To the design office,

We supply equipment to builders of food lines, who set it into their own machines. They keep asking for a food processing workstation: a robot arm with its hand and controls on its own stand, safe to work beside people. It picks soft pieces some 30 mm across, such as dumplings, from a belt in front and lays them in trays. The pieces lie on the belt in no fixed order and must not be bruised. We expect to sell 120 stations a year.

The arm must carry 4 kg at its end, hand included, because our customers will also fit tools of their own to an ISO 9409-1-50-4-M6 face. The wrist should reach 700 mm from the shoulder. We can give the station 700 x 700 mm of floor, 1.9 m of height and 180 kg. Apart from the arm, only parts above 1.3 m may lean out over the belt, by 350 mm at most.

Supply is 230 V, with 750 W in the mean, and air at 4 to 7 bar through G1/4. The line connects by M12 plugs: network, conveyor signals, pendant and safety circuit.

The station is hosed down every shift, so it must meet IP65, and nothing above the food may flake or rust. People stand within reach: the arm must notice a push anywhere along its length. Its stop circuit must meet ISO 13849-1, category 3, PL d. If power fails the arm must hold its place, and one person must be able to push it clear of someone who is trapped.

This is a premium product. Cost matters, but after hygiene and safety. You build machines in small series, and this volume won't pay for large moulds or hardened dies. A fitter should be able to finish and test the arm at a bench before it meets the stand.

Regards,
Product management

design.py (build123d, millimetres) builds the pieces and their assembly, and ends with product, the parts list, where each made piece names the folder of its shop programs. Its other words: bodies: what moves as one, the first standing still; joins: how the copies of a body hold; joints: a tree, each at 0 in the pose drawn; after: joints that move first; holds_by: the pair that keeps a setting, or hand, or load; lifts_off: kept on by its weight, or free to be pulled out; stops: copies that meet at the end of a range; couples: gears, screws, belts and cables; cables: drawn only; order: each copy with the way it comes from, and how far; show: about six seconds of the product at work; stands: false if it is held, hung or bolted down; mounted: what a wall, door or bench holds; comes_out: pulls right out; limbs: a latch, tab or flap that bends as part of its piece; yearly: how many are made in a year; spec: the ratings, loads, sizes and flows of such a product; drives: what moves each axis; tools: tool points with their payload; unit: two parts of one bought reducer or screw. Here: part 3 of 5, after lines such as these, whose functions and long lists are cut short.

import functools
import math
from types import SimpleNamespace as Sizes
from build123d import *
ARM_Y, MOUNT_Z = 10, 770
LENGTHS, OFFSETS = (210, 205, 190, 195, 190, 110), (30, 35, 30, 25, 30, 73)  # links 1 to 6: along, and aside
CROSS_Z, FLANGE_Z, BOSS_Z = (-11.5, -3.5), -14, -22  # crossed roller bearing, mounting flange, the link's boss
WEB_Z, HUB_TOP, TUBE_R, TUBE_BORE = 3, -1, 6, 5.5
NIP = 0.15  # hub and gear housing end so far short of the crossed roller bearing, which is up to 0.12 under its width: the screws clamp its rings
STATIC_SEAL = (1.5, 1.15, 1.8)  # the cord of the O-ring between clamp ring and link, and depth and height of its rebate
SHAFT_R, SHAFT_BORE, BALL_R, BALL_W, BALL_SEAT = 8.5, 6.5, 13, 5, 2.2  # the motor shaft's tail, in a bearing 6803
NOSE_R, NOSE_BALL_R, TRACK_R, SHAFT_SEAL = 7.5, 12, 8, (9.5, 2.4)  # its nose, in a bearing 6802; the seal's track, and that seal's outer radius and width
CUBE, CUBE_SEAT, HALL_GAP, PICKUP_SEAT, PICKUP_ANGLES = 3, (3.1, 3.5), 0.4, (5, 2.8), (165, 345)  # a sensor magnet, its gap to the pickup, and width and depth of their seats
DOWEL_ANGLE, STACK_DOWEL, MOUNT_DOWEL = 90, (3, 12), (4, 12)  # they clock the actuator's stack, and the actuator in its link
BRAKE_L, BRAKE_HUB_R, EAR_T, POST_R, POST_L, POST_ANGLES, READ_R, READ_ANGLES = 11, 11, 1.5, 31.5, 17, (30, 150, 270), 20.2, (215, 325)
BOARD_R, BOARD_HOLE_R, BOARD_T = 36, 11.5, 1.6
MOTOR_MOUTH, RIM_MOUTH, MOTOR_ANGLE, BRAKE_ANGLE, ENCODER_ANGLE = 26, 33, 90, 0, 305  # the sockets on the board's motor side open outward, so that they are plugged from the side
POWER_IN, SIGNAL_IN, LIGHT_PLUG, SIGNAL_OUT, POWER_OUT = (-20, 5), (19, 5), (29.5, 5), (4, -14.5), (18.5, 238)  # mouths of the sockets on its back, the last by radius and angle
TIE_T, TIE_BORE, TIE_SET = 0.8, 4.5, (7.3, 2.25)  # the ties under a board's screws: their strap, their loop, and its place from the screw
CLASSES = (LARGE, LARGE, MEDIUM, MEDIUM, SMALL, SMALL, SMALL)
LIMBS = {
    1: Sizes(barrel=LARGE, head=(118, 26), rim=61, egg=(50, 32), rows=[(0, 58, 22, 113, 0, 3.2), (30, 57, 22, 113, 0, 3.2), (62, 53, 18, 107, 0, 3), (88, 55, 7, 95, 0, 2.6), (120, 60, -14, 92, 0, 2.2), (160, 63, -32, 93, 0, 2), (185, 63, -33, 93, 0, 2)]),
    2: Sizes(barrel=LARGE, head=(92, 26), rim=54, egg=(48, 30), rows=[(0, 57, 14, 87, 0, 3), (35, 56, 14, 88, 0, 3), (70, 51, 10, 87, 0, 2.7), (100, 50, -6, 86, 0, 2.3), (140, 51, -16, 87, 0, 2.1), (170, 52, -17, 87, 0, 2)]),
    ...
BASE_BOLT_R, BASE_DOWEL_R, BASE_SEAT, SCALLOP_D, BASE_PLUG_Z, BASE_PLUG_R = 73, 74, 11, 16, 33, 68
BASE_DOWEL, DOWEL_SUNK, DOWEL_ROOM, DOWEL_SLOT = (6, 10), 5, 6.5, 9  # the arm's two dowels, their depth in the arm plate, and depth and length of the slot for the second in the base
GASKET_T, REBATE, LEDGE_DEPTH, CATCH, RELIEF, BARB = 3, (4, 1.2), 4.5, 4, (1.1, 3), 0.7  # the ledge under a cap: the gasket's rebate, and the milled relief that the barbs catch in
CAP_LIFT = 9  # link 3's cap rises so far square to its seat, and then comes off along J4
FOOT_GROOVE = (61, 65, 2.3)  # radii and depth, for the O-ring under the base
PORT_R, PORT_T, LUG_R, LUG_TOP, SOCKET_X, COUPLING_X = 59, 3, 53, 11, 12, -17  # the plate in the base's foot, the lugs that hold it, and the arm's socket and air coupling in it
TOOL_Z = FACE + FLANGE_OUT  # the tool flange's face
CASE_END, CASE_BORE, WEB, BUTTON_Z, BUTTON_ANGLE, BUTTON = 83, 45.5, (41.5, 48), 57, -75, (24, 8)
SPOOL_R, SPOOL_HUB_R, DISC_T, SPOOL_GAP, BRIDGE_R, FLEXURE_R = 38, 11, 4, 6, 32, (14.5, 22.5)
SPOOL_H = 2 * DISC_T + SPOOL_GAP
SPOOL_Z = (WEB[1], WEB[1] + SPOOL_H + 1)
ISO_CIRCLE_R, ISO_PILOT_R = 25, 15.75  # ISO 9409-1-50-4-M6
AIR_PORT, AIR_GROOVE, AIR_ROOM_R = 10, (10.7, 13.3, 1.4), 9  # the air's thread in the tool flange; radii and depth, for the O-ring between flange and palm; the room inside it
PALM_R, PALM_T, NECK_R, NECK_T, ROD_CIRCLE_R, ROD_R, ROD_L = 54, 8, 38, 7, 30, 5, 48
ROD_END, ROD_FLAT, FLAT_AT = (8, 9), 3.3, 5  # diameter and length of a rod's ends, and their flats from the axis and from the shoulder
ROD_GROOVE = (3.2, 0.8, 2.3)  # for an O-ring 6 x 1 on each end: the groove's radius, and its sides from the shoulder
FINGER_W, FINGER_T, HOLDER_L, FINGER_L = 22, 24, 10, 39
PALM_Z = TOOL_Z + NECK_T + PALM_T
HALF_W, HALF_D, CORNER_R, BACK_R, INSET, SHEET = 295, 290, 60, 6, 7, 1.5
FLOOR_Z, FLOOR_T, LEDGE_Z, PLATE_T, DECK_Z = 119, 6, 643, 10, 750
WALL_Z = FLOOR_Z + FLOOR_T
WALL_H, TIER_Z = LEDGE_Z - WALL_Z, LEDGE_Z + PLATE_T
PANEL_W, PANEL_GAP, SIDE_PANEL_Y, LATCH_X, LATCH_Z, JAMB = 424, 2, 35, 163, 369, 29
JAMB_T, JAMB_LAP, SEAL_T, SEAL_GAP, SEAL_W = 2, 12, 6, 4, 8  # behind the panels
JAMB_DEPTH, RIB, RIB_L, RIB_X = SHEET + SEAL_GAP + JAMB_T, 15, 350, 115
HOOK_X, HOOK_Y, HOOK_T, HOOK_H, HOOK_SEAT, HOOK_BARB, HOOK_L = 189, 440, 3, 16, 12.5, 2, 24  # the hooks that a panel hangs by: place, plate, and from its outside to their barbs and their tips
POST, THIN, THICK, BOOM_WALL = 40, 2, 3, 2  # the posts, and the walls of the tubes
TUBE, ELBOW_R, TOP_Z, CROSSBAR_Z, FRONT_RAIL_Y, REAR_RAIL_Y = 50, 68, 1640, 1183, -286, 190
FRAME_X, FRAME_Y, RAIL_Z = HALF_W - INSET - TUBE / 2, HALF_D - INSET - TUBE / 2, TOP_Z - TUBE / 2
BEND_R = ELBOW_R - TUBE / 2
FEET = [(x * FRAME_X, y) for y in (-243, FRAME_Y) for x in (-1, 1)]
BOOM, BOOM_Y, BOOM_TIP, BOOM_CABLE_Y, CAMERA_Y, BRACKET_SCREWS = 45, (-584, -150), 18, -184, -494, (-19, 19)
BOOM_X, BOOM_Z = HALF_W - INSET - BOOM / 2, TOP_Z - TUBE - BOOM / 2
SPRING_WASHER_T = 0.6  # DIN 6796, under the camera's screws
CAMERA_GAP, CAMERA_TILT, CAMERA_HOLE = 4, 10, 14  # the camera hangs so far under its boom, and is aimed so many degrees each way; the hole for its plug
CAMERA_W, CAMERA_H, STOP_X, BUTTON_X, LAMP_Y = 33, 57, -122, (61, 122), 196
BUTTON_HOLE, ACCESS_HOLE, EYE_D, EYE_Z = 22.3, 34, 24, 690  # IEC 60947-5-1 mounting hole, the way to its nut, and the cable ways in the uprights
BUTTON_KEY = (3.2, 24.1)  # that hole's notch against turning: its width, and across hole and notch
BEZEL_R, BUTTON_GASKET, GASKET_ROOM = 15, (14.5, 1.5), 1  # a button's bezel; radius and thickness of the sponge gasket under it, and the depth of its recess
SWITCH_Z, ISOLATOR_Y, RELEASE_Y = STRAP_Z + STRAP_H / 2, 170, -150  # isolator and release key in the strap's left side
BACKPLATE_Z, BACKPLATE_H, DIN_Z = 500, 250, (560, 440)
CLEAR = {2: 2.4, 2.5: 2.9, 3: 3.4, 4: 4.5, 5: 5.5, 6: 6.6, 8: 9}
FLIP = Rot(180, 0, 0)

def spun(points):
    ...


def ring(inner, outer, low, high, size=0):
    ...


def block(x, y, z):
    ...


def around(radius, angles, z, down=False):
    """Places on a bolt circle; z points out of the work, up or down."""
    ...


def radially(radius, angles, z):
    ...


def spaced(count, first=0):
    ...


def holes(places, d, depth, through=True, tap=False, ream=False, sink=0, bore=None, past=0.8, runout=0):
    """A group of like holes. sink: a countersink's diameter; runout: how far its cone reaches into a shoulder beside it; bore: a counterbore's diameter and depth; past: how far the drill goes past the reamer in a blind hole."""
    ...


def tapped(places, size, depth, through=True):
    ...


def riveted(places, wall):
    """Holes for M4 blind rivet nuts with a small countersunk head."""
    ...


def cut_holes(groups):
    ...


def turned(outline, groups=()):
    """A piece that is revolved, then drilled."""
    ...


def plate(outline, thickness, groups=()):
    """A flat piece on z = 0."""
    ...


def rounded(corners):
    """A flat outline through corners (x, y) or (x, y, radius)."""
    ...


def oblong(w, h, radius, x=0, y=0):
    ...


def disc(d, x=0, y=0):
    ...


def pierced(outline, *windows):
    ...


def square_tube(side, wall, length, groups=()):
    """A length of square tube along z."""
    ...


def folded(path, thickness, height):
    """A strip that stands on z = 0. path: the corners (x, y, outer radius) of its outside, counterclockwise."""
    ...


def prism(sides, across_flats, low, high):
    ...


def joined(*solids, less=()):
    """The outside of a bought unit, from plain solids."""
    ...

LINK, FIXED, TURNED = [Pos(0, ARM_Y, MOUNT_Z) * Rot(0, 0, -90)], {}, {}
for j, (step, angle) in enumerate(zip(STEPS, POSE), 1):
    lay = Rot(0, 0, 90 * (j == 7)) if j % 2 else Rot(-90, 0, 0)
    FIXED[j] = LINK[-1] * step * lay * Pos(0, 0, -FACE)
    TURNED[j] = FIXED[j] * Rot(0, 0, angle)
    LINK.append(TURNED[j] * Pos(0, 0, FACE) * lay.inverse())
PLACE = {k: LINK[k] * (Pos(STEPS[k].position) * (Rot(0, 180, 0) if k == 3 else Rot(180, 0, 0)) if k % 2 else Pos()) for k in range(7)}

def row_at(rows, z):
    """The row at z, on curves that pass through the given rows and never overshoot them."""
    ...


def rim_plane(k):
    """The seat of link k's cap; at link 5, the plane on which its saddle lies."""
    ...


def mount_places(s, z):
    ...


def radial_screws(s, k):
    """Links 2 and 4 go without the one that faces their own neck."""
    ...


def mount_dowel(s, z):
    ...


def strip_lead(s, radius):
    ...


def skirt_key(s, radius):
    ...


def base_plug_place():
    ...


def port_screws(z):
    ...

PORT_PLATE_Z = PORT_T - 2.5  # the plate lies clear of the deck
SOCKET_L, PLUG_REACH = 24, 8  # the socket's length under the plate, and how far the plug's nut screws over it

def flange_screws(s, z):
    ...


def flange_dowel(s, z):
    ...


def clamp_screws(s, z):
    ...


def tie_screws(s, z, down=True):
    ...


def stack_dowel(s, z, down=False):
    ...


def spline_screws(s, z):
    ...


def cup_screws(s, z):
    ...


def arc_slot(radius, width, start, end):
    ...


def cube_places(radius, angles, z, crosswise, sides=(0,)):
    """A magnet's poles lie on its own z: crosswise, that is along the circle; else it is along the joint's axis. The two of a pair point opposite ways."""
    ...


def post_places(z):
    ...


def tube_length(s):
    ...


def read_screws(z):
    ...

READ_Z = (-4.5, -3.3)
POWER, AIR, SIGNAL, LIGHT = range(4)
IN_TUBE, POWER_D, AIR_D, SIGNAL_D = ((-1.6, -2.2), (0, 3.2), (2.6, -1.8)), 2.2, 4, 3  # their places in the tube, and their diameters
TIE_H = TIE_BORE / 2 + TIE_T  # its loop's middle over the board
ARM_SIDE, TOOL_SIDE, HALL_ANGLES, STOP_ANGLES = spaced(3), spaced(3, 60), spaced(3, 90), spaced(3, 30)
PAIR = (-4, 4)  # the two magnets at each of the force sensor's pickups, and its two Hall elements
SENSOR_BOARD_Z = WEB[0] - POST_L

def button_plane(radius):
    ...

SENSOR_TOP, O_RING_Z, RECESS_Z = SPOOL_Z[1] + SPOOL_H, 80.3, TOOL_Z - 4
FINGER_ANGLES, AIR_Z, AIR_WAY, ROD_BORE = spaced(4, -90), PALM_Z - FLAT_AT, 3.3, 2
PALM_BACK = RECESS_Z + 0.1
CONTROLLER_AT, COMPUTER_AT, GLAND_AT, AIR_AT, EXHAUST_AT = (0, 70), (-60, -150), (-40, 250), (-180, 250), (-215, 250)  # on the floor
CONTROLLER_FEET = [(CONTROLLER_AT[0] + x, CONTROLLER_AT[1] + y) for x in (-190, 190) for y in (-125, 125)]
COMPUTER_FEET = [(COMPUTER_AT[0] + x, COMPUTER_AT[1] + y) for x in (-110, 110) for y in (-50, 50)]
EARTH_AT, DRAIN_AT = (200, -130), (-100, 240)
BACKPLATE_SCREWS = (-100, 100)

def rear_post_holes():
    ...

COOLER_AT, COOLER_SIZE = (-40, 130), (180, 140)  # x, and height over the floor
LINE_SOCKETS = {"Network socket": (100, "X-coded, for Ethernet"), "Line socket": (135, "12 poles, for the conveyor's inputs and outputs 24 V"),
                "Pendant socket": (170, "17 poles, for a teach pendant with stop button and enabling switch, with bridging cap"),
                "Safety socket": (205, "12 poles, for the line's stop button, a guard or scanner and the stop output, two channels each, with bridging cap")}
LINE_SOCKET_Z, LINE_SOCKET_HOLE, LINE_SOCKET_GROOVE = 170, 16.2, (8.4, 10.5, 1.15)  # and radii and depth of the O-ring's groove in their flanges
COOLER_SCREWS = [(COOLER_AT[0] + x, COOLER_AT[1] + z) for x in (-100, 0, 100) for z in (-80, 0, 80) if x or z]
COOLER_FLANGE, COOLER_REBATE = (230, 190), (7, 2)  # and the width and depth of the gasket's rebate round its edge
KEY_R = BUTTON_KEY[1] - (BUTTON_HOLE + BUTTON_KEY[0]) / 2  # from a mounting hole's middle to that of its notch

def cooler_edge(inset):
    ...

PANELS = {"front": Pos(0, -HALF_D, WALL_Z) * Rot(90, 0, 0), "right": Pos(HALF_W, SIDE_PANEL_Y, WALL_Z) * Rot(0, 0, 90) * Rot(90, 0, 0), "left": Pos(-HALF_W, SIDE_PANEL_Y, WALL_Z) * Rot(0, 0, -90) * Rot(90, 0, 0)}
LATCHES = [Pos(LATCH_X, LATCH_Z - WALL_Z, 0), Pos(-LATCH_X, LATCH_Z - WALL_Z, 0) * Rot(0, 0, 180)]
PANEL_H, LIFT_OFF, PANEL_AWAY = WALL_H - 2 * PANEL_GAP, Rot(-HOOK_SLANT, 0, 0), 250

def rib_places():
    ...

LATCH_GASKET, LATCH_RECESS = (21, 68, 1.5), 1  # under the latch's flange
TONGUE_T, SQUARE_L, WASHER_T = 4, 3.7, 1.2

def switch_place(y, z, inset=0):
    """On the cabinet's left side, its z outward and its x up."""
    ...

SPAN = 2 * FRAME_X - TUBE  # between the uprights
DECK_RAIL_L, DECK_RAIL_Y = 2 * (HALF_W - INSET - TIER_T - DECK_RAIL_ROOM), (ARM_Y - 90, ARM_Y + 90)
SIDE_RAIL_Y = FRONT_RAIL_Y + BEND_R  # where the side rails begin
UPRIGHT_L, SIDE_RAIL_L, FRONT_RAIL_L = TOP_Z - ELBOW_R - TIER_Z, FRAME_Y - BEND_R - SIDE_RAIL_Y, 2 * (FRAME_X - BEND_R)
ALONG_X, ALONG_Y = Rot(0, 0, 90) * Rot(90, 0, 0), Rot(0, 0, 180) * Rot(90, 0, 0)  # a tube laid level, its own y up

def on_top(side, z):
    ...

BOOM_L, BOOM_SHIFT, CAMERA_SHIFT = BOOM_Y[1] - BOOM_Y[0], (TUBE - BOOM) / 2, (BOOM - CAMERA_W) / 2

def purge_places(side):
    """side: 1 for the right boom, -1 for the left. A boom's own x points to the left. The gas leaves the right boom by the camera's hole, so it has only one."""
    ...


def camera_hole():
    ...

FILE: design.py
def boom_holes(side):
    z = lambda y: y - BOOM_Y[0]
    if side < 0:
        return [riveted(purge_places(side), BOOM_WALL)]
    return [riveted(purge_places(side) + [p for y in BRACKET_SCREWS for p in radially(BOOM / 2, [180], z(CAMERA_Y + y))], BOOM_WALL),
            holes([Pos(BOOM_SHIFT, 0, 0) * on_top(BOOM, z(BOOM_CABLE_Y)), camera_hole()], CAMERA_HOLE, BOOM_WALL)]


def make_boom(side):
    return square_tube(BOOM, BOOM_WALL, BOOM_L, boom_holes(side))


def boom_tip_outline():
    return rounded([(-BOOM / 2, 0), (-BOOM / 2, -BOOM_TIP, 15), (BOOM / 2, -BOOM_TIP, 15), (BOOM / 2, 0)])


def make_boom_tip():
    return plate(boom_tip_outline(), BOOM)


def boom_end_outline():
    return oblong(BOOM, BOOM, 4)


def make_boom_end():
    return plate(boom_end_outline(), BOOM_WALL)


# The camera's bracket hangs over the boom. Flat: x along the boom, y up from the boom's middle.
BRACKET_T, BRACKET_R, BRACKET_LIP, BRACKET_CHEEK = 3, 4, 30, (56, 24)
CAMERA_SCREWS = (-BOOM / 2 - 11, -BOOM / 2 - 42)  # the camera's pivot, and the screw that clamps it in an arc slot


def bracket_outline(top):
    w, (a, b), low = CAMERA_W / 2, (v / 2 for v in BRACKET_CHEEK), -BOOM / 2 - CAMERA_H
    outline = rounded([(-w, low, 2), (w, low, 2), (w, -b), (a, -b, 3), (a, b, 3), (w, b), (w, top), (-w, top), (-w, b), (-a, b, 3), (-a, -b, 3), (-w, -b)])
    pivot, clamp = CAMERA_SCREWS
    half = CAMERA_TILT - math.degrees((CLEAR[3] - 3) / 2 / (pivot - clamp))
    return pierced(outline, *(disc(CLEAR[4], x) for x in BRACKET_SCREWS), disc(3.2, 0, pivot), Pos(0, pivot, 0) * arc_slot(pivot - clamp, CLEAR[3], 270 - half, 270 + half))


def make_camera_bracket():
    with BuildPart() as part:
        extrude(bracket_outline(BOOM / 2 - BRACKET_R), BRACKET_T, dir=(0, 0, 1))
        top = BOOM / 2 + BRACKET_T
        add(Pos(CAMERA_W / 2, 0, 0) * Rot(0, -90, 0) * folded([(BRACKET_T, BOOM / 2 - BRACKET_R - 1), (BRACKET_T, top, BRACKET_R + BRACKET_T), (-BRACKET_LIP, top)], BRACKET_T, CAMERA_W))
    return part.part


def make_camera():
    """In the bracket's frame; its lens looks down, and its cable leaves its back for a grommet in the boom."""
    low = -BOOM / 2 - CAMERA_H
    with BuildPart() as part:
        extrude(Plane.XZ.offset(-low) * oblong(CAMERA_W, CAMERA_W, 3, 0, -CAMERA_W / 2), CAMERA_H - CAMERA_GAP, dir=(0, 1, 0))
        cut_holes([tapped([Pos(0, y, 0) for y in CAMERA_SCREWS], 3, 6, False), holes([Pos(0, low, -CAMERA_W / 2) * Rot(90, 0, 0)], 22, 2)])
    return part.part


def make_grommet(hole, bore, wall):
    """An open grommet, or with no bore a blanking plug; its head lies on z = 0."""
    r = hole / 2
    inside = [(bore / 2, -wall - 2)] if bore else [(r - 1.7, -wall - 2), (r - 1.7, -0.5), (0, -0.5)]
    return turned([(bore / 2, 1), (r + 1.2, 1), (r + 1.8, 0), (r + 0.3, 0), (r + 0.3, -wall), (r + 0.8, -wall), (r - 0.5, -wall - 2), *inside])


def make_earth_lug():
    """A ring terminal on its toothed washer."""
    return joined(spun(ring(2.65, 5, 0, 2)), block((4.5, 16), (-2.5, 2.5), (1, 2)), block((9, 16), (-2.5, 2.5), (1, 5)))


def key_lug():
    """On a switch's +x side; it lies in the mounting hole's notch."""
    return Pos(KEY_R, 0, -SHEET + 0.1) * Solid.make_cylinder(BUTTON_KEY[0] / 2 - 0.1, SHEET - 0.1)


def make_panel_nut():
    """A ring nut with four slots in its back, for a tubular key of its own diameter, which passes the access hole."""
    return joined(spun(ring(11, 14, 0, 5)), less=[Rot(0, 0, a) * block((-15, 15), (-1.5, 1.5), (-1, 2)) for a in (0, 90)])


def bezel_seat():
    """The underside of a switch's bezel, from its thread outward: a recess holds the gasket, which covers the mounting hole's notch by 1.5."""
    r = BUTTON_GASKET[0] + 0.1
    return [(11, GASKET_ROOM), (r, GASKET_ROOM), (r, 0)]


def make_button_gasket():
    """Closed-cell silicone sponge, squeezed from 1.5 to 1."""
    return turned(ring(11, BUTTON_GASKET[0], 0, BUTTON_GASKET[1]))


def make_stop_button():
    return joined(spun([(0, -28), (10, -28), (10, -10), (11, -10), *bezel_seat(), (BEZEL_R, 0), (BEZEL_R, 2), (13, 4), (16.5, 19), (16.5, 21.5), (15, 23), (0, 23)]), key_lug())


def make_push_button():
    return joined(spun([(0, -24), (10, -24), (10, -10), (11, -10), *bezel_seat(), (BEZEL_R, 0), (BEZEL_R, 2), (11, 5), (9, 5), (9, 4.5), (0, 4.5)]), key_lug())


def make_dome_lamp():
    return joined(spun([(0, -12), (11, -12), *bezel_seat(), (22, 0), (22, 15), (0, 15)]), Pos(0, 0, 15) * Solid.make_sphere(22, angle1=0), key_lug())


# ---------------------------------------------------------------- electrics in the cabinet, all
# The backplate is drawn upright in XY, z toward the front panel.
BACKPLATE = Pos(0, FRAME_Y - POST / 2, BACKPLATE_Z) * Rot(90, 0, 0)
BACKPLATE_T, DIN_L, DIN_X, DIN_SCREWS = 2.5, 340, 45, (-160, 160)
DIN_RAILS = [Pos(DIN_X, z - BACKPLATE_Z, BACKPLATE_T) for z in DIN_Z]
VALVE_AT, REGULATOR_AT, AIR_SCREWS = (-185, 60), (-185, -40), (-24, 24)
# name: rail, x along it, width, height, depth, grams, what is bought
DIN_UNITS = {
    "Breaker": (0, 130, 36, 86, 70, 220, "residual-current circuit breaker 230 V 10 A 30 mA, two poles, with rail clip"),
    "Mains filter": (0, 80, 45, 90, 60, 350, "mains filter 230 V 10 A, with rail clip"),
    "Logic supply": (0, 15, 40, 100, 100, 600, "power supply 230 V to 24 V 10 A, fused, with rail clip"),
    "Terminals": (0, -70, 80, 60, 45, 180, "terminal blocks 24 V and earth, with rail clip"),
    "Brake chopper": (0, -134, 40, 100, 90, 450, "brake chopper 48 V, on from 52 V, with its resistor 2.7 ohm, 1 kW peak, with rail clip"),
    "Safety relay": (1, 130, 45, 100, 100, 300, "safety relay 24 V, PL e, four two-channel inputs, feedback loop, manual reset, stop output for the line, with rail clip"),
    "Contactor A": (1, 75, 45, 70, 75, 310, "contactor 48 V DC 25 A, two poles and an NC mirror contact to IEC 60947-4-1, coil 24 V, with rail clip"),
    "Contactor B": (1, 15, 45, 70, 75, 310, "contactor 48 V DC 25 A, two poles and an NC mirror contact to IEC 60947-4-1, coil 24 V, with rail clip"),
    "Drive fuses": (1, -31, 36, 80, 60, 120, "fuse holder 48 V DC, two poles, with fuses 12 A and 2 A slow, with rail clip"),
    "Network switch": (1, -70, 30, 95, 70, 200, "Ethernet switch 24 V 5 W with PoE, with rail clip"),
    "Inrush limiter": (1, -100, 22.5, 80, 70, 130, "inrush limiter 48 V DC 25 A, charges through 22 ohm and bridges it after 0.1 s, with rail clip"),
    "Backup battery": (1, -135, 40, 100, 100, 700, "backup battery 48 V 0.6 Ah, LiFePO4, with charger, protection, thermistor and a 2 A fuse, with rail clip"),
}


def backplate_outline():
    return pierced(oblong(2 * FRAME_X + 24, BACKPLATE_H, 5), *(disc(CLEAR[4], x, y) for x in (-FRAME_X, FRAME_X) for y in BACKPLATE_SCREWS))


def din_screws():
    return [rail * Pos(x, 0, 0) for rail in DIN_RAILS for x in DIN_SCREWS]


def air_screws():
    return [Pos(x + dx, y, BACKPLATE_T) for x, y in (VALVE_AT, REGULATOR_AT) for dx in AIR_SCREWS]


def backplate_holes():
    return [riveted(din_screws() + air_screws(), BACKPLATE_T)]


def make_backplate():
    return plate(backplate_outline(), BACKPLATE_T, backplate_holes())


def make_din_rail():
    """Top-hat rail 35 x 7.5 to EN 60715."""
    half = [(13.5, 0), (13.5, 6.5), (17.5, 6.5), (17.5, 7.5), (12.5, 7.5), (12.5, 1)]
    with BuildPart() as part:
        extrude(Plane.YZ * rounded(half + [(-y, z) for y, z in half[::-1]]), DIN_L / 2, both=True)
        cut_holes([holes([Pos(x, 0, 1) for x in DIN_SCREWS], CLEAR[4], 1)])
    return part.part


def make_din_unit(name):
    w, h, d = (DIN_UNITS[name][i] for i in (2, 3, 4))
    half = [(17.5, 7.5), (17.5, 6.5), (17, 6.5), (17.8, 3), (h / 2, 3), (h / 2, 0.7 * d), (22.5, 0.7 * d), (22.5, d)]
    return joined(Solid.extrude(Plane.YZ.offset(-w / 2) * rounded(half + [(-y, z) for y, z in half[::-1]]), (w, 0, 0)))


def make_case(size, feet, centre, screw=5):
    """A bought unit's case on z = 0, with a foot plate for its screws."""
    w, d, h = size
    reach_x, reach_y = (max(abs(foot[i] - centre[i]) for foot in feet) + 8 for i in (0, 1))
    with BuildPart() as part:
        extrude(oblong(w, d, 4), h, dir=(0, 0, 1))
        extrude(oblong(2 * reach_x, 2 * reach_y, 3), 3, dir=(0, 0, 1))
        cut_holes([holes([Pos(x - centre[0], y - centre[1], 3) for x, y in feet], CLEAR[screw], 3)])
    return part.part


CONTROLLER, COMPUTER, VALVE, REGULATOR = (425, 230, 230), (200, 130, 70), (32, 70, 40), (36, 90, 45)


def make_air_unit(size):
    return make_case(size, [(x, 0) for x in AIR_SCREWS], (0, 0), 4)


def make_cooler():
    """Closed-loop Peltier cooler; its flange lies on the rear wall's outside at z = 0, its cold side toward -z."""
    w, h = COOLER_SIZE
    with BuildPart() as part:
        add(block((-w / 2, w / 2), (-h / 2, h / 2), (-40, 12)))
        extrude(cooler_edge(COOLER_REBATE[0]), COOLER_REBATE[1], dir=(0, 0, 1))
        extrude(Pos(0, 0, COOLER_REBATE[1]) * cooler_edge(0), 8 - COOLER_REBATE[1], dir=(0, 0, 1))
        add([block((x - 1, x + 1), (-h / 2, h / 2), (12, 30)) for x in range(-84, 85, 12)])
        cut_holes([tapped([Pos(x - COOLER_AT[0], z - COOLER_AT[1], 0) * FLIP for x, z in COOLER_SCREWS], 5, 8)])
    return part.part


def make_isolator():
    """Its knob outside the strap, z = 0 on the strap's outside."""
    return joined(spun([(0, -45), (11, -45), *bezel_seat(), (24, 0), (24, 6), (0, 6)]), block((-20, 20), (-5, 5), (6, 22)), key_lug())


def make_release_switch():
    """Its keyhole outside the strap, z = 0 on the strap's outside."""
    return joined(spun([(0, -40), (11, -40), *bezel_seat(), (BEZEL_R, 0), (BEZEL_R, 10), (12, 14), (0, 14)]), key_lug(), less=[block((-4, 4), (-1, 1), (6, 15))])


LINE_SOCKET_L = 10  # its thread


def make_line_socket():
    """M12 panel socket to IEC 61076-2, for one hole M16; z = 0 on the wall's outside."""
    inner, outer, deep = LINE_SOCKET_GROOVE
    return joined(spun([(0, -LINE_SOCKET_L), (8, -LINE_SOCKET_L), (8, 0), (7.5, 0), (7.5, 13), (6, 13), (6, 6), (0, 6)]), prism(6, 22, 0, 4), less=[spun(ring(inner, outer, 0, deep))])


def make_bulkhead(thread, bore, length):
    """A cable gland or an air bulkhead, its thread toward -z."""
    return joined(spun([(0, -length), (thread / 2, -length), (thread / 2, 0), (thread / 2 + 1, 0), (thread / 2 + 1, 18), (bore / 2 + 2, 23), (0, 23)]), prism(6, thread + 5, 0, 5), less=[Pos(0, 0, -length) * Solid.make_cylinder(bore / 2, length + 23)])


# ---------------------------------------------------------------- where each copy sits, what joins it, and the order of assembly
COPIES, JOINS = {}, []
BODY = ["frame", *(f"link {k}" for k in range(1, 8))]
UP, DOWN = (0, 0, 1), (0, 0, -1)
HEADS = {"ISO4762": "Cap screw", "ISO7380": "Button screw", "ISO10642": "Countersunk screw", "ISO4026": "Set screw"}


def put(piece, body, *places):
    """Places copies of a piece on a body, and gives their names."""
    first = len(COPIES.setdefault(piece, []))
    COPIES[piece] += [(body, place) for place in places]
    return [f"{piece}-{first + i + 1}" for i in range(len(places))]


def place_of(name):
    piece, _, number = name.rpartition("-")
    return COPIES[piece][int(number) - 1][1]


def point(frame, *at):
    return [round(v, 3) for v in (frame * Pos(*at)).position]

def heading(frame, *way):
    return [round(v, 6) for v in (frame * Pos(Vector(*way).normalized())).position - frame.position]


def join(how, names, others):
    JOINS.extend([name, other, how] for name in names for other in others)
    return names


def fit(names, frame, way, travel):
    return [{"put": names, "from": heading(frame, *way), "travel": travel}]


def each(names, travel, way=UP):
    """Steps for copies that each come along their own axis."""
    ways = {}
    for name in names:
        ways.setdefault(tuple(heading(place_of(name), *way)), []).append(name)
    return [{"put": group, "from": list(way), "travel": travel} for way, group in ways.items()]


def screw(standard, body, frame, places, travel=1):
    kind, size = standard.split()
    return each(put(f"{HEADS[kind]} {size}", body, *(frame * p for p in places)), float(size.split("x")[1]) + travel)


def group(name, *steps):
    return [{"group": name, "steps": [s for some in steps for s in some]}]


def rivet_nuts(work, group):
    return each(join("crimp", put("Rivet nut", "frame", *(place_of(work) * p for p in group.places)), [work]), 65)


def first(names):
    return [{"put": names}]


def stretched(names):
    """Steps for soft rings that are stretched into their places."""
    return [{"put": [name], "in_place": "opened"} for name in names]


def tie_place(way, z):
    """The tie under the board's screw that lies nearest to the socket of a way's incoming lead; z: the board's back."""
    angle, turn = {POWER: (POST_ANGLES[1], 0), SIGNAL: (POST_ANGLES[0], 180)}[way]
    return Pos(around(POST_R, [angle], z)[0].position) * Rot(0, 0, turn) * FLIP


def fit_board(piece, body, frame, z, ways):
    """A board on three standoffs whose feet are POST_L ahead of z, with a tie for each way that ends on it; gives the standoffs' steps and the board's."""
    posts = put("Standoff", body, *(frame * p for p in post_places(z + POST_L)))
    board, ties = put(piece, body, frame * Pos(0, 0, z) * Rot(0, 180, 0)), [tie_place(way, z - BOARD_T) for way in ways]
    heads = [p * Pos(0, 0, TIE_T * any((p.position - tie.position).length < 1 for tie in ties)) for p in post_places(z - BOARD_T)]
    return each(posts, 7), fit(board, frame, DOWN, 12) + each(put("Lead tie", body, *(frame * tie for tie in ties)), 5) + screw("ISO7380 M3x8", body, frame, heads)


def fit_actuator(j):
    """Joint j's actuator, built aside."""
    # The motor comes first. A mandrel through the shaft leads the rotor into the stator; all that is pressed on one end of the shaft goes on while its other end stands on the anvil.
    # The cup goes into the circular spline round and unflexed, its teeth clear, and in view through the hub. The wave generator comes last, from the front, and is turned as it goes in; then the cover shuts the hub.
    # The shaft seal's open side faces the gear's grease, and the shaft enters it from its closed side.
    s, fixed, out, rotor, here, turn = CLASSES[j - 1], BODY[j - 1], BODY[j], f"rotor {j}", FIXED[j], TURNED[j]
    own = lambda piece, body, *frames: put(f"{piece} {s.name}", body, *frames or [here])
    at = lambda z, frame=here: frame * Pos(0, 0, z)
    back, tube_end = at(s.encoder_z), at(HUB_TOP - tube_length(s), turn)
    hub, shaft, case, motor, sensor = own("Output hub", out, turn), own("Motor shaft", rotor), own("Gear housing", fixed), own("Motor housing", fixed), own("Torque sensor", fixed)
    clamp, cup_plate, stator, brake_hub = own("Clamp ring", fixed), own("Cup plate", fixed), own("Stator", fixed), put("Brake hub", rotor, back)
    cover = join("glue", own("Bearing cover", out, turn), hub)
    tube = join("glue", own("Cable tube", out, tube_end), cover)
    cross = join("press", put(f"Cross bearing inner {2 * s.cross_r}", out, at(CROSS_Z[0], turn)), hub) + join("press", put(f"Cross bearing outer {2 * s.cross_r}", fixed, at(CROSS_Z[0])), case)
    ball = lambda piece, z, body: join("press", put(f"{piece} inner", rotor, at(z)), shaft) + put(f"{piece} outer", body, at(z))
    # Both are sealed; the front one floats in the cover, and the brake's flange holds the rear one in.
    front_ball, rear_ball = ball("Nose bearing", s.ball_z, out), ball("Shaft bearing", s.brake_z + BALL_SEAT - BALL_W, fixed)
    join("press", rear_ball[1:], motor)
    tube_ball = join("press", put("Tube bearing inner", out, back), tube) + join("press", put("Tube bearing outer", rotor, back), brake_hub)
    join("press", brake_hub, shaft)
    magnets = put("Sensor magnet", fixed, *(here * p for p in cube_places(s.sensor_hub_r, PICKUP_ANGLES, s.motor_z + CUBE_SEAT[1] - CUBE / 2, crosswise=True)))
    pickups = own("Torque pickup", fixed, *(here * Rot(0, 0, a) for a in PICKUP_ANGLES))
    stack_pin = put("Dowel 3x12", fixed, here * stack_dowel(s, (s.rim_z + s.motor_z + 1 - STACK_DOWEL[1]) / 2)[0])
    mount_pin = put("Dowel 4x12", fixed, here * mount_dowel(s, FLANGE_Z - 4)[0])
    o_ring = own("Clamp O-ring", fixed, at(CROSS_Z[1] + (STATIC_SEAL[2] - NIP) / 2))
    posts, board = fit_board("Drive board", fixed, here, s.board_z, (POWER, SIGNAL))
    return (
        group(f"hub {j}", first(hub), fit(own("Circular spline", out, turn), here, DOWN, 10), screw(f"ISO4762 M3x{s.spline_screw}", out, turn, spline_screws(s, s.gear_z - s.spline_t)),
              each(join("press", put(f"Dowel {s.hub_screw}x8", out, turn * flange_dowel(s, HUB_TOP - NIP - 4.5)[0]), hub), 6), fit(cross, here, UP, 15))
        + group(f"cover {j}", first(cover), fit(tube, here, DOWN, 25))
        + group(f"clamp {j}", first(clamp), fit(join("press", put(f"Output seal {2 * s.seal_r}", fixed, at(-3.3)), clamp), here, DOWN, 5), stretched(o_ring))
        + group(f"cup plate {j}", first(cup_plate), fit(join("press", put("Shaft seal", fixed, at(s.seal_z + SHAFT_SEAL[1]) * FLIP), cup_plate), here, UP, 5))
        + group(f"shaft {j}", first(shaft), fit(join("glue", own("Rotor", rotor), shaft), here, DOWN, 40))
        + group(f"cup {j}", first(sensor), fit(join("glue", magnets + pickups, sensor), here, DOWN, 8), each(join("press", stack_pin, sensor), 10),
                fit(join("glue", own("Grease diaphragm", fixed, at(s.face_z)), sensor) + own("Friction shim", fixed), here, UP, 3), fit(own("Flexspline", fixed), here, UP, 5), fit([f"@cup plate {j}"], here, UP, 38),
                screw("ISO10642 M{}x{}".format(*s.cup_screw), fixed, here, cup_screws(s, s.motor_z + 0.1)))
        + group(f"motor {j}", first(motor), fit(join("glue", stator, motor), here, UP, 26), fit([f"@shaft {j}"], here, UP, 38), fit(rear_ball, here, DOWN, 20), fit(brake_hub, here, DOWN, 14),
                fit(join("glue", own("Motor shield", fixed, at(s.motor_z - 1)), stator), here, UP, 55), fit([f"@cup {j}"], here, UP, 55))
        + group(f"actuator {j}", first(case), each(join("press", mount_pin, case), 16), fit([f"@hub {j}"], here, UP, 32), fit([f"@clamp {j}"], here, UP, 8), screw("ISO10642 M3x8", fixed, here, clamp_screws(s, -0.1)),
                fit([f"@motor {j}"], here, DOWN, 50), screw(f"ISO4762 M{s.screw}x{s.tie_length}", fixed, here, tie_screws(s, s.brake_z)),
                fit(join("press", own("Wave generator", rotor), shaft), here, UP, 35), fit(front_ball, here, UP, 25), fit([f"@cover {j}"], here, UP, tube_length(s) + 8),
                fit(own("Brake", fixed, back) + own("Brake disc", rotor, back), here, DOWN, 17), posts,
                fit(tube_ball, here, DOWN, 10), fit(join("glue", put("Motor encoder ring", rotor, back), brake_hub), here, DOWN, 12), fit(join("glue", put("Output encoder ring", out, back), tube), here, DOWN, 9),
                each(join("press", put("Tube bush", out, tube_end), tube), 4, DOWN), fit(put("Encoder read board", fixed, back), here, DOWN, 9), screw("ISO4762 M2x8", fixed, back, read_screws(READ_Z[0])), board,
                each(join("snap", put("Cable clamp", fixed, at(s.board_z)), [f"Drive board-{j}"]), 8, DOWN)))


def fit_joint(j, link):
    """The actuator goes into its link; the flange, the next link and the light ring follow. At J2 and J4 the flange comes with the link, and is screwed on through the cap's opening."""
    # The output seal and the clamp ring's O-ring shut the joint by themselves; the skirt's seat and the countersunk heads are set in sealant. The light ring's lip keeps food out of the gap before them.
    s, fixed, out, here, turn = CLASSES[j - 1], BODY[j - 1], BODY[j], FIXED[j], TURNED[j]
    strip = join("glue", put(f"LED strip {s.name}", out, turn), [LINKS[j]])
    actuator = fit([f"@actuator {j}"], here, UP, 110) + screw(f"ISO10642 M{s.screw}x20", fixed, here, mount_places(s, -0.1))
    flange, radial = put(f"Link flange {s.name}", out, turn), each(put("Skirt screw", out, *(turn * p for p in radial_screws(s, j))), 9)
    keyed = group(f"flange {j}", first(flange), each(join("press", put("Dowel 4x8", out, turn * skirt_key(s, s.band_r - 8.2)[0]), flange), 8))
    axial = screw(f"ISO4762 M{s.hub_screw}x12", out, turn, flange_screws(s, WEB_Z)) + each(join("press", put("Cable bush", out, turn), flange), 6)
    grommet = each(join("press", put("Lead grommet", out, turn * strip_lead(s, s.band_r - 0.1)[0]), [LINKS[j]]), 6)
    light = [*grommet, {"put": strip, "in_place": "wound"}, *stretched(join("press", put(f"Light ring {s.name}", out, turn), [LINKS[j]]))]
    if j in (2, 4):
        return keyed + group(f"limb {j}", first([link]), fit([f"@flange {j}"], here, DOWN, 14), radial, light), actuator + fit([f"@limb {j}"], here, UP, 14) + axial
    return keyed, actuator + fit([f"@flange {j}"], here, UP, 12) + axial + fit([link], here, UP, 14) + radial + light


def fit_cap(k):
    rim = PLACE[k] * rim_plane(k).location
    cap = join("snap", put(f"Cap {k}", BODY[k], PLACE[k]), [LINKS[k]])
    way_off = [{"put": cap, "path": [point(Pos(), *Plane(rim).z_dir * CAP_LIFT), point(Pos(), *Plane(PLACE[k]).y_dir * 50)]}] if k == 3 else fit(cap, rim, UP, 50)
    return fit(join("glue", put(f"Cap gasket {k}", BODY[k], PLACE[k] if k == 5 else rim * Pos(0, 0, -REBATE[1])), [LINKS[k]]), rim, UP, 45) + way_off


def fit_tool():
    """Link 7 with its force sensor, built aside. Two sets of bridge posts tie like discs of the two spools together."""
    here, body, steps = TURNED[7], BODY[7], []
    at = lambda angles, z, down=False: [here * p for p in around(BRIDGE_R, angles, z, down)]
    for n, z in enumerate(SPOOL_Z):
        spool = put("Sensing spool", body, here * Pos(0, 0, z))
        magnets = put("Sensor magnet", body, *(here * p for p in cube_places(SPOOL_R, HALL_ANGLES, z + SPOOL_H - CUBE_SEAT[1] + CUBE / 2, crosswise=n == 0, sides=PAIR)))
        steps += group(f"spool {n + 1}", first(spool), each(join("press", put("Dowel 3x12", body, *at(STOP_ANGLES, z)), spool), 13, DOWN), fit(join("glue", magnets, spool), here, UP, 6),
                       each(join("glue", put("Force pickup", body, *(here * p for p in around(0, HALL_ANGLES, z))), spool), 12, (1, 0, 0)))
    low, high = SPOOL_Z
    flange, o_ring = put("Tool flange", body, here), put("O-ring", body, here * Pos(0, 0, O_RING_Z))
    posts, board = fit_board("Sensor board", body, here, SENSOR_BOARD_Z, (SIGNAL,))
    bolts = lambda standard, *where: screw(standard, body, Pos(), at(*where))
    return (steps + group("force sensor", first(["@spool 1"]), each(put("Bridge post", body, *at(TOOL_SIDE, low + SPOOL_H)), 3), bolts("ISO4762 M4x8", TOOL_SIDE, low + SPOOL_H - DISC_T, True),
                          each(put("Bridge post", body, *at(ARM_SIDE, low + DISC_T)), 14), fit(["@spool 2"], here, UP, 14), bolts("ISO4762 M4x8", ARM_SIDE, high + DISC_T))
            + group("flange", first(flange), stretched(o_ring), each(put("Air fitting", body, here * Pos(0, 0, SENSOR_TOP + 1) * FLIP), 8))
            + group("tool", first([LINKS[7]]), fit(join("glue", put("Guide button", body, here), [LINKS[7]]), here * button_plane(0).location, UP, 8), fit(["@force sensor"], here, UP, 38),
                    bolts("ISO4762 M4x16", ARM_SIDE, WEB[0], True), fit(["@flange"], here, UP, 20), bolts("ISO10642 M4x20", TOOL_SIDE, TOOL_Z - 0.1), posts, board))


def fit_gripper():
    """Built aside and tried with air, then screwed on as one piece."""
    here, body = TURNED[7], BODY[7]
    at = lambda z: [here * p for p in around(ROD_CIRCLE_R, FINGER_ANGLES, z)]
    palm, rods, holders = put("Palm", body, here), put("Finger rod", body, *at(PALM_Z)), put("Finger holder", body, *at(PALM_Z + ROD_L))
    fingers = put("Soft finger", body, *at(PALM_Z + ROD_L + HOLDER_L))
    JOINS.extend([finger, holder, "snap"] for finger, holder in zip(fingers, holders))
    set_screws = lambda length, z: screw(f"ISO4026 M4x{length}", body, here, radially(ROD_CIRCLE_R + ROD_FLAT + length, FINGER_ANGLES, z))
    groove, sealed = sum(ROD_GROOVE[1:]) / 2, []
    for rod in rods:
        sealed += group(rod, first([rod]), stretched(put("Rod O-ring", body, *(place_of(rod) * Pos(0, 0, z) for z in (-groove, ROD_L + groove)))))
    return (sealed + group("gripper", first(palm), *(fit([f"@{rod}"], here, UP, 10) for rod in rods), set_screws(20, AIR_Z), each(holders, 10), set_screws(8, PALM_Z + ROD_L + FLAT_AT), each(fingers, 8),
                           each(put("Palm O-ring", body, here * Pos(0, 0, PALM_BACK + AIR_GROOVE[2] / 2)), 4, DOWN))
            + each(join("press", put("Dowel 6x10", body, here * Pos(ISO_CIRCLE_R, 0, TOOL_Z - 6.5)), ["Tool flange-1"]), 8) + fit(["@gripper"], here, UP, 20)
            + screw("ISO10642 M6x25", body, here, around(ISO_CIRCLE_R, spaced(4, 45), PALM_Z - 0.1)))


PORTS = PLACE[0] * Pos(0, 0, PORT_PLATE_Z)


def fit_arm():
    """The arm is built, wired and tried by itself; its leads and its air tube end in the plate in its foot."""
    aside = [s for j in range(1, 8) for s in fit_actuator(j)] + fit_tool()
    limbs, joints = zip(*(fit_joint(j, LINKS[j] if j < 7 else "@tool") for j in range(1, 8)))
    one, inside = lambda piece, place: put(piece, "frame", place), PLACE[0] * Pos(0, 0, PORT_T)
    plug = each(one("Base plug", PLACE[0] * base_plug_place()), 16) + each(one("Base O-ring", PLACE[0] * Pos(0, 0, FOOT_GROOVE[2] / 2)), 5, DOWN)
    ports = group("ports", first(one("Port plate", PORTS)), each(one("Arm socket", PORTS * Pos(SOCKET_X, 0, 0)), 14, DOWN), each(one("Gland nut", inside * Pos(SOCKET_X, 0, 0)), 12),
                  each(one("Air coupling", PORTS * Pos(COUPLING_X, 0, 0) * FLIP), 14), each(one("Coupling nut", inside * Pos(COUPLING_X, 0, 0)), 12))
    shut = fit(["@ports"], PORTS, DOWN, 15) + screw("ISO10642 M3x8", "frame", PORTS, port_screws(0))
    return aside + sum(limbs, []) + ports + group("arm", first([LINKS[0]]), plug, *joints, *(fit_cap(k) for k in range(1, 7)), shut)


FLOOR_TAB, PANEL_TAB = Pos(-60, 0, -30) * Rot(-90, 0, 0), Pos(60, 110, -SHEET) * FLIP  # in a panel's frame


def fit_cabinet():
    """All that is welded, from the floor up."""
    origin, one = Pos(), lambda piece, *places: put(piece, "frame", *places)
    floor, ledge, deck = one("Floor", Pos(0, 0, FLOOR_Z)), one("Ledge", Pos(0, 0, LEDGE_Z)), one("Deck", Pos(0, 0, DECK_Z))
    nuts = join("weld", one("Weld nut", *(Pos(x, y, WALL_Z) for x, y in FEET)), floor)
    posts = one("Front post", *(Pos(x, y, WALL_Z) for x, y in FEET[:2])) + one("Rear post", *(Pos(x, y, WALL_Z) for x, y in FEET[2:]))
    jambs, rear = one("Jamb", *(p * Pos(0, 0, -JAMB_DEPTH) for p in PANELS.values())), one("Rear wall", Pos(0, 0, WALL_Z))
    corners = one("Corner skin", Pos(0, 0, WALL_Z), Pos(0, 0, LEDGE_Z) * Rot(0, 180, 0))
    join("weld", posts + jambs + rear + corners, floor + ledge)
    strips = one("Jamb strip", *(p * Pos(x * (PANEL_W / 2 + PANEL_GAP + JAMB_LAP / 2), 0, -SHEET - SEAL_GAP / 2) * Rot(-90, 0, 0) for p in PANELS.values() for x in (-1, 1)))
    right, left = corners
    JOINS.extend([strip, other, "weld"] for n, (strip, skin) in enumerate(zip(strips, (left, right, right, *rear, *rear, left))) for other in (jambs[n // 2], skin))
    tabs = join("weld", one("Earth tab", *(p * FLOOR_TAB for p in PANELS.values())), floor)
    uprights = join("weld", one("Upright", *(Pos(x * FRAME_X, FRAME_Y, TIER_Z) * Rot(0, 0, 90 * x) for x in (1, -1))), ledge)
    tier, back = one("Tier wall", Pos(0, 0, TIER_Z)), one("Tier back", Pos(0, HALF_D - INSET, (TIER_Z + DECK_Z) / 2) * Rot(90, 0, 0))
    join("weld", tier + back, ledge + uprights + deck)
    join("weld", uprights, deck)
    strap = join("weld", one("Strap", Pos(0, 0, SWITCH_Z)), tier)
    rails = join("weld", one("Deck rail", *(Pos(-DECK_RAIL_L / 2, y, DECK_Z - POST / 2) * ALONG_X for y in DECK_RAIL_Y)), deck)
    arm_plate = join("weld", one("Arm plate", Pos(0, ARM_Y, DECK_Z + PLATE_T)), deck)
    crossbar = join("weld", one("Crossbar", Pos(-SPAN / 2, FRAME_Y, CROSSBAR_Z) * ALONG_X), uprights)
    front = one("Front rail", Pos(-FRONT_RAIL_L / 2, FRONT_RAIL_Y, RAIL_Z) * ALONG_X)
    bends = join("weld", one("Elbow", *(Pos(x * (FRAME_X - BEND_R), SIDE_RAIL_Y, RAIL_Z) * Rot(0, 0, turn) for x, turn in ((1, -90), (-1, 180)))), front)
    knees = one("Elbow", *(Pos(x * FRAME_X, FRAME_Y - BEND_R, RAIL_Z - BEND_R) * ALONG_X for x in (1, -1)))
    sides = [one(name, Pos(x * FRAME_X, SIDE_RAIL_Y, RAIL_Z) * ALONG_Y)[0] for name, x in (("Right rail", 1), ("Left rail", -1))]
    JOINS.extend([a, b, "weld"] for pairs in (zip(sides, bends), zip(sides, knees), zip(knees, uprights)) for a, b in pairs)
    tie = join("weld", one("Rear rail", Pos(-SPAN / 2, REAR_RAIL_Y, RAIL_Z) * ALONG_X), sides)
    booms = []
    for name, x, rail in (("Right boom", 1, sides[0]), ("Left boom", -1, sides[1])):
        boom = join("weld", one(name, Pos(x * BOOM_X, BOOM_Y[0], BOOM_Z) * ALONG_Y), [rail])
        tip, end = one("Boom tip", Pos(x * BOOM_X, BOOM_Y[0], BOOM_Z - BOOM / 2)), one("Boom end", Pos(x * BOOM_X, BOOM_Y[1], BOOM_Z) * ALONG_Y)
        join("weld", tip + end, boom)
        booms += group(name, first(boom), fit(tip, origin, (0, -1, 0), 5), each(end, 5)) + fit([f"@{name}"], origin, DOWN, 10)
    return (first(floor) + each(nuts + tabs, 5) + each(posts, 20) + fit(ledge, origin, UP, 5) + each(jambs, 12) + each(strips, 8, (0, -1, 0)) + fit(corners, origin, (0, -1, 0), 130) + fit(rear, origin, (0, 1, 0), 50)
            + each(uprights, 5) + fit(tier, origin, UP, 5) + fit(back, origin, (0, 1, 0), 12) + fit(strap, origin, (0, -1, 0), 545)
            + group("deck", first(deck), fit(rails, origin, DOWN, 5), each(arm_plate, 5)) + fit(["@deck"], origin, UP, 45) + fit(crossbar, origin, (0, -1, 0), 55)
            + group("canopy", first(front), fit(bends, origin, UP, 55), fit(sides, origin, UP, 55), fit(tie, origin, UP, 55), fit(knees, origin, (0, 1, 0), 10)) + fit(["@canopy"], origin, UP, 10) + booms)


BRACKET = Pos(BOOM_X + BOOM / 2, CAMERA_Y, BOOM_Z) * ALONG_X
COOLER = Pos(COOLER_AT[0], HALF_D, WALL_Z + COOLER_AT[1]) * Rot(-90, 0, 0)
ISOLATOR, RELEASE = (switch_place(y, SWITCH_Z) for y in (ISOLATOR_Y, RELEASE_Y))
OUTLETS = {name: Pos(x, HALF_D, WALL_Z + LINE_SOCKET_Z) * Rot(-90, 0, 0) for name, (x, _) in LINE_SOCKETS.items()}
UNITS = {name: BACKPLATE * DIN_RAILS[unit[0]] * Pos(unit[1], 0, 0) for name, unit in DIN_UNITS.items()}


def fit_sealed(piece, place, seal, seal_z, travel):
    """A switch or socket gets its seal, and then goes into its hole."""
    name, = put(piece, "frame", place)
    return group(name, first([name]), stretched(put(seal, "frame", place * Pos(0, 0, seal_z)))) + fit([f"@{name}"], place, UP, travel)


def fit_equipment():
    """Feet, camera, buttons and what stands in the cabinet."""
    origin, one, steps = Pos(), lambda piece, *places: put(piece, "frame", *places), []
    bolts = lambda standard, places, frame=origin: screw(standard, "frame", frame, places, 55)
    for n, (x, y) in enumerate(FEET, 1):
        steps += group(f"foot {n}", first(one("Foot pad", Pos(x, y, 0)) + one("Foot stem", Pos(x, y, 0))), each(one("Lock nut", Pos(x, y, FLOOR_Z - 14.8)), 65)) + fit([f"@foot {n}"], origin, DOWN, 50)
    for work, groups in (("Right boom-1", boom_holes(1)), ("Left boom-1", boom_holes(-1)), ("Rear post-1", rear_post_holes()), ("Rear post-2", rear_post_holes())):
        steps += rivet_nuts(work, groups[0])
    steps += bolts("ISO7380 M4x10", [place_of(boom) * p for boom, side in (("Right boom-1", 1), ("Left boom-1", -1)) for p in purge_places(side)])
    for upright in ("Upright-1", "Upright-2"):
        steps += each(join("snap", one("Grommet", place_of(upright) * on_top(TUBE, EYE_Z - TIER_Z)), [upright]), 8)
    steps += each(one("Drain", Pos(*DRAIN_AT, FLOOR_Z) * FLIP), 8)
    steps += each(join("snap", one("Camera grommet", place_of("Right boom-1") * camera_hole()), ["Right boom-1"]), 8)
    seats = [BRACKET * Pos(0, y, BRACKET_T) for y in CAMERA_SCREWS]
    steps += group("camera", first(one("Camera bracket", BRACKET)), each(put("Camera", "camera", BRACKET), 5, DOWN), each(put("Camera washer", "camera", *seats), 3),
                   screw("ISO4762 M3x8", "camera", origin, [seat * Pos(0, 0, SPRING_WASHER_T) for seat in seats]))
    steps += fit(["@camera"], BRACKET, UP, 40) + bolts("ISO7380 M4x12", [Pos(x, 0, BRACKET_T) for x in BRACKET_SCREWS], BRACKET)
    top = CROSSBAR_Z + TUBE / 2
    seats = [*(Pos(x, FRAME_Y, top) for x in (STOP_X, *BUTTON_X)), Pos(FRAME_X, LAMP_Y, TOP_Z) * Rot(0, 0, 90)]
    for piece, place in zip(("Stop button", "Push button", "Push button", "Dome lamp"), seats):
        steps += fit_sealed(piece, place, "Button gasket", 0, 30)
    steps += [{"put": one("Panel nut", p * Pos(0, 0, -THICK - 5)), "path": [[0, 0, -150], [0, -900, 0]]} for p in seats]
    steps += each([join("snap", one("Access plug", p * Pos(0, 0, -TUBE) * FLIP), [tube])[0] for p, tube in zip(seats, ["Crossbar-1"] * 3 + ["Right rail-1"])], 8)
    for piece, nut, at in (("Mains gland", "Gland nut", GLAND_AT), ("Air bulkhead", "Bulkhead nut", AIR_AT), ("Air bulkhead", "Bulkhead nut", EXHAUST_AT)):
        steps += each(one(piece, Pos(*at, FLOOR_Z) * FLIP), 16) + [{"put": one(nut, Pos(*at, WALL_Z)), "path": [[0, 0, 60], [-at[0] / 2, 0, 0], [0, -600, 0]]}]
    cooler = one("Cooler", COOLER)
    steps += group("cooler", first(cooler), each(join("glue", one("Cooler gasket", COOLER * Pos(0, 0, COOLER_REBATE[1] - GASKET_T)), cooler), 45, DOWN))
    steps += fit(["@cooler"], COOLER, UP, 45) + bolts("ISO7380 M5x8", [Pos(x, HALF_D - SHEET, WALL_Z + z) * Rot(90, 0, 0) for x, z in COOLER_SCREWS])
    for piece, place in (("Isolator", ISOLATOR), ("Release switch", RELEASE)):
        steps += fit_sealed(piece, place, "Button gasket", 0, 50) + [{"put": one("Panel nut", place * Pos(0, 0, -INSET - 5)), "path": [[135, 0, 0], [0, 0, -300], [0, -600, 0]]}]
    for piece, place in OUTLETS.items():
        steps += fit_sealed(piece, place, "Socket O-ring", LINE_SOCKET_GROOVE[2] / 2, 14)
        steps += [{"put": one("Socket nut", place * Pos(0, 0, -SHEET - 3)), "path": [[0, -100, 0], [-100, 0, 0], [0, -600, 0]]}]
    steps += group("backplate", first(one("Backplate", BACKPLATE)), rivet_nuts("Backplate-1", *backplate_holes()))
    steps += [{"put": ["@backplate"], "path": [[0, -60, 0], [0, 0, -60], [600, 0, 0]]}] + bolts("ISO7380 M4x12", [Pos(x, y, BACKPLATE_T) for x in (-FRAME_X, FRAME_X) for y in BACKPLATE_SCREWS], BACKPLATE)
    rails = one("DIN rail", *(BACKPLATE * rail for rail in DIN_RAILS))
    steps += each(rails, 70) + bolts("ISO7380 M4x10", [p * Pos(0, 0, 1) for p in din_screws()], BACKPLATE)
    steps += each([join("snap", one(name, place), [rails[DIN_UNITS[name][0]]])[0] for name, place in UNITS.items()], 120)
    steps += each(one("Air valve", BACKPLATE * Pos(*VALVE_AT, BACKPLATE_T)) + one("Air regulator", BACKPLATE * Pos(*REGULATOR_AT, BACKPLATE_T)), 70) + bolts("ISO7380 M4x12", [p * Pos(0, 0, 3) for p in air_screws()], BACKPLATE)
    for piece, at, feet, way in (("Arm controller", CONTROLLER_AT, CONTROLLER_FEET, [560, 0, 0]), ("Vision computer", COMPUTER_AT, COMPUTER_FEET, [0, -260, 0])):
        steps += [{"put": one(piece, Pos(*at, WALL_Z)), "path": [[0, 0, 32], [60 * (way[0] == 0), 0, 0.5], way]}] + bolts("ISO7380 M5x8", [Pos(x, y, WALL_Z + 3) for x, y in feet])
    return steps + each(one("Earth lug", Pos(*EARTH_AT, WALL_Z)), 60) + bolts("ISO7380 M5x8", [Pos(*EARTH_AT, WALL_Z + 2)])


def fit_panels():
    steps = []
    for side, frame in PANELS.items():
        body = f"{side} panel"
        panel = put("Panel", body, frame * Pos(0, 0, -SHEET))
        ribs = join("weld", put("Panel rib", body, *(frame * p for p in rib_places())), panel)
        hooks = join("weld", put("Panel hook", body, *(frame * Pos(x - HOOK_T / 2, HOOK_Y, 0) * Rot(0, 90, 0) for x in (-HOOK_X, HOOK_X))), panel)
        own = first(panel) + fit(hooks, frame, DOWN, 5) + fit(ribs[:2], frame, DOWN, 17) + fit(ribs[2:], frame, DOWN, 17) + each(join("weld", put("Earth tab", body, frame * PANEL_TAB), panel), 5)
        own += each(join("glue", put("Panel seal", body, frame * Pos(0, 0, -SHEET - SEAL_T)), panel), 5, DOWN)
        for n, latch in enumerate(LATCHES, 1):
            at, upright, turning = frame * latch, frame * Pos(latch.position), f"{side} latch {n}"
            gasket = put("Latch gasket", body, at * Pos(0, 0, LATCH_RECESS - LATCH_GASKET[2]))
            own += each(join("snap", put("Latch body", body, upright), panel) + gasket + put("Latch handle", turning, upright), 14) + each(put("Latch tongue", turning, at * Pos(0, 0, -JAMB_DEPTH - TONGUE_T)), 5, DOWN)
            back = Pos(0, 0, -JAMB_DEPTH - TONGUE_T - WASHER_T)
            own += each(put("Tongue washer", turning, at * back), 3, DOWN) + screw("ISO7380 M5x10", turning, at, [back * FLIP])
        steps += group(body, own) + fit([f"@{body}"], frame * LIFT_OFF, UP, 32)
    return steps


LINKS = [put("Base", "frame", PLACE[0])[0], *(put(f"Link {k}", BODY[k], PLACE[k])[0] for k in range(1, 7)), put("Tool housing", BODY[7], TURNED[7])[0]]
ORDER = fit_arm() + fit_cabinet() + fit_equipment()
ORDER += each(join("press", put("Dowel 6x10", "frame", *(PLACE[0] * p for p in around(BASE_DOWEL_R, (0, 180), -DOWEL_SUNK))), ["Arm plate-1"]), 8)
ORDER += [{"put": ["@arm"], "path": [[0, 0, SOCKET_L + 8], [0, -700, 0]]}] + [step for place in around(BASE_BOLT_R, spaced(4, 45), BASE_SEAT) for step in screw("ISO4762 M8x20", "frame", PLACE[0], [place], 55)]
ARM_PLUG = PORTS * Pos(SOCKET_X, 0, -SOCKET_L)
ORDER += [{"put": put("Arm plug", "frame", ARM_PLUG), "path": [[0, 0, -150], [0, -600, 0]]}] + fit_gripper() + fit_panels()


# ---------------------------------------------------------------- cables
def on(body, frame, *points):
    """Points (x, y, z, and the way on) of a cable, in a frame on a body."""
    return [[body, point(frame, *p[:3]), heading(frame, *p[3:])] for p in points]


def cable(d, finish, *runs):
    return {"d": d, "finish": finish, "through": [p for run in runs for p in run]}


def cores(d, colours, *runs):
    """Single cores that lie side by side along one way."""
    points, leads = [p for run in runs for p in run], [[] for _ in colours]
    aside = Vector(points[0][2]).cross(Vector(points[:3][-1][1]) - Vector(points[0][1]))
    for body, at, way in points:
        aside = (aside - Vector(way) * aside.dot(Vector(way))).normalized()
        for n, lead in enumerate(leads):
            lead.append([body, point(Pos(at), *(aside * d * (n - (len(colours) - 1) / 2))), way])
    return [cable(d, f"{colour} plastic", lead) for colour, lead in zip(colours, leads)]


def polar(radius, angle, z, outward, along):
    c, s = math.cos(math.radians(angle)), math.sin(math.radians(angle))
    return radius * c, radius * s, z, outward * c, outward * s, along


def local_leads(j):
    """Each makes a loop at the board's rim and enters its socket from outside."""
    s, run = CLASSES[j - 1], lambda *points: on(BODY[j - 1], FIXED[j], *points)
    down = lambda radius, angle, z: polar(radius, angle, z, 0, -1)
    plug = lambda angle, mouth=RIM_MOUTH: (down(BOARD_R + 1, angle, s.board_z + 5), polar(mouth + 0.5, angle, s.board_z + 1.5, -1, 0))
    torque = [run(down(s.lead_r, a, s.motor_z + 1.1), down(s.lead_r, a, s.brake_z - 1), *plug(a)) for a in PICKUP_ANGLES]
    return [*cores(1.6, ("brown", "black", "grey"), run(down(s.phase_r, MOTOR_ANGLE, s.wall_z), down(s.phase_r, MOTOR_ANGLE, s.brake_z), *plug(MOTOR_ANGLE, MOTOR_MOUTH + 3))),
            *cores(1.1, ("red", "black"), run(polar(s.brake_r, BRAKE_ANGLE, s.encoder_z + 4, 1, 0), *plug(BRAKE_ANGLE))),
            *(lead for way in torque for lead in cores(0.8, ("red", "white", "black"), way)),
            *cores(1.1, ("grey", "grey"), run(polar(23.5, ENCODER_ANGLE, s.encoder_z + READ_Z[0] + 0.6, 1, 0), polar(BOARD_R - 3, ENCODER_ANGLE, s.board_z + 8.5, 1, 0), *plug(ENCODER_ANGLE)))]


# Where each way ends on a board's back, and its height over it.
POWER_PLUG_L = 9  # an XT30 plug stands so far out of its socket
INLETS = ((POWER_IN[0], POWER_IN[1] + POWER_PLUG_L, 2.6), (*IN_TUBE[AIR], -6), (SIGNAL_IN[0], SIGNAL_IN[1] + 1.5, 1.7), (LIGHT_PLUG[0], LIGHT_PLUG[1] + 0.5, 1.5))
ASIDE = (-8, 0, 6, 11)  # side by side in a link's neck

def through_link(k, way):
    """From joint k's flange, or from the base's foot, to the back of the next actuator; power and signal pass their ties there."""
    body, here, s = BODY[k], FIXED[k + 1] if k < 7 else TURNED[7], CLASSES[min(k, 6)]
    back = (s.board_z if k < 7 else SENSOR_BOARD_Z) - BOARD_T
    (x, y, high), side, air = INLETS[way], ASIDE[way], way == AIR
    end = [(x, y, back - high, 0, 0, 1) if air else (x, y, back - high, 0, -1, 0)]
    if way in (POWER, SIGNAL):
        x, y, z = point(tie_place(way, back), *TIE_SET, TIE_H)
        end = [(x, y, z, 0, -1, 0), *end]
    if k == 7:
        loop = [(4, -11, 12, 0, -1, 0.1), (-10, -21, 13, -1, 0, 0), (-22, 0, 13.5, 0, 1, 0), (3, 26, 16, 1, 0, 0.2)]  # a slack turn, which takes up J7's twist
        return on(body, here, *loop * (way == SIGNAL), *end)
    if k % 2 == 0 and k < 6:
        neck = on(body, PLACE[k], (row_at(LIMBS[k].rows, 50)[3] + side * (1 if k == 2 else -1), OFFSETS[k - 1] + 10, 50, 0, 0.1, 1)) if k else []
        return neck + on(body, here, (x, y, back - 10, 0, 0, 1) if air else (0.9 * x, y + 10, back - 13, 0, 0, 1), *end)
    if k == 6:
        r = math.sqrt(41.3 ** 2 - (1.6 * side) ** 2)
        neck = on(body, here, (side - 14, 64, -46, 0.3, -1, 0), (1.6 * side, r, -66, 0, 0, -1), (1.6 * side, r, back + 2, 0, 0, -1))
        return neck + on(body, here, *([(0, 22, back - 14, 0, -1, 0), (x, y, back, 0, 0, 1)] if air else [(0.85 * x, r - 10, back - 6, 0.02 * x, -1, 0)]), *end)
    middle = row_at(LIMBS[k].rows, 90)[3]
    neck = on(body, here, (middle + side, s.radius + 34, -OFFSETS[k - 1] - 14, 0, -0.7, -0.7), (side + middle / 2, s.case_r + 16, back + 24, 0.01 * side, -0.5, -0.87),
              (1.2 * side + middle / 2, s.case_r + 5, back + 4, 0.02 * side, -0.6, -0.8))
    return neck + on(body, here, *([(0, 28, back - 7, 0, -1, 0), (0, 16, back - 7, 0, -1, 0)] if air else [(0.85 * x, 29, back - 5, 0.02 * x, -1, 0)]), *end)


def through_joint(j, way):
    return on(BODY[j], FIXED[j], (*IN_TUBE[way], WEB_Z, 0, 0, 1))


def into_power_socket(j):
    return on(BODY[j - 1], FIXED[j], (POWER_IN[0], POWER_IN[1] + 0.5, CLASSES[j - 1].board_z - BOARD_T - INLETS[POWER][2], 0, -1, 0))


def power_pair(*runs):
    return cores(POWER_D, ("red", "black"), *runs)
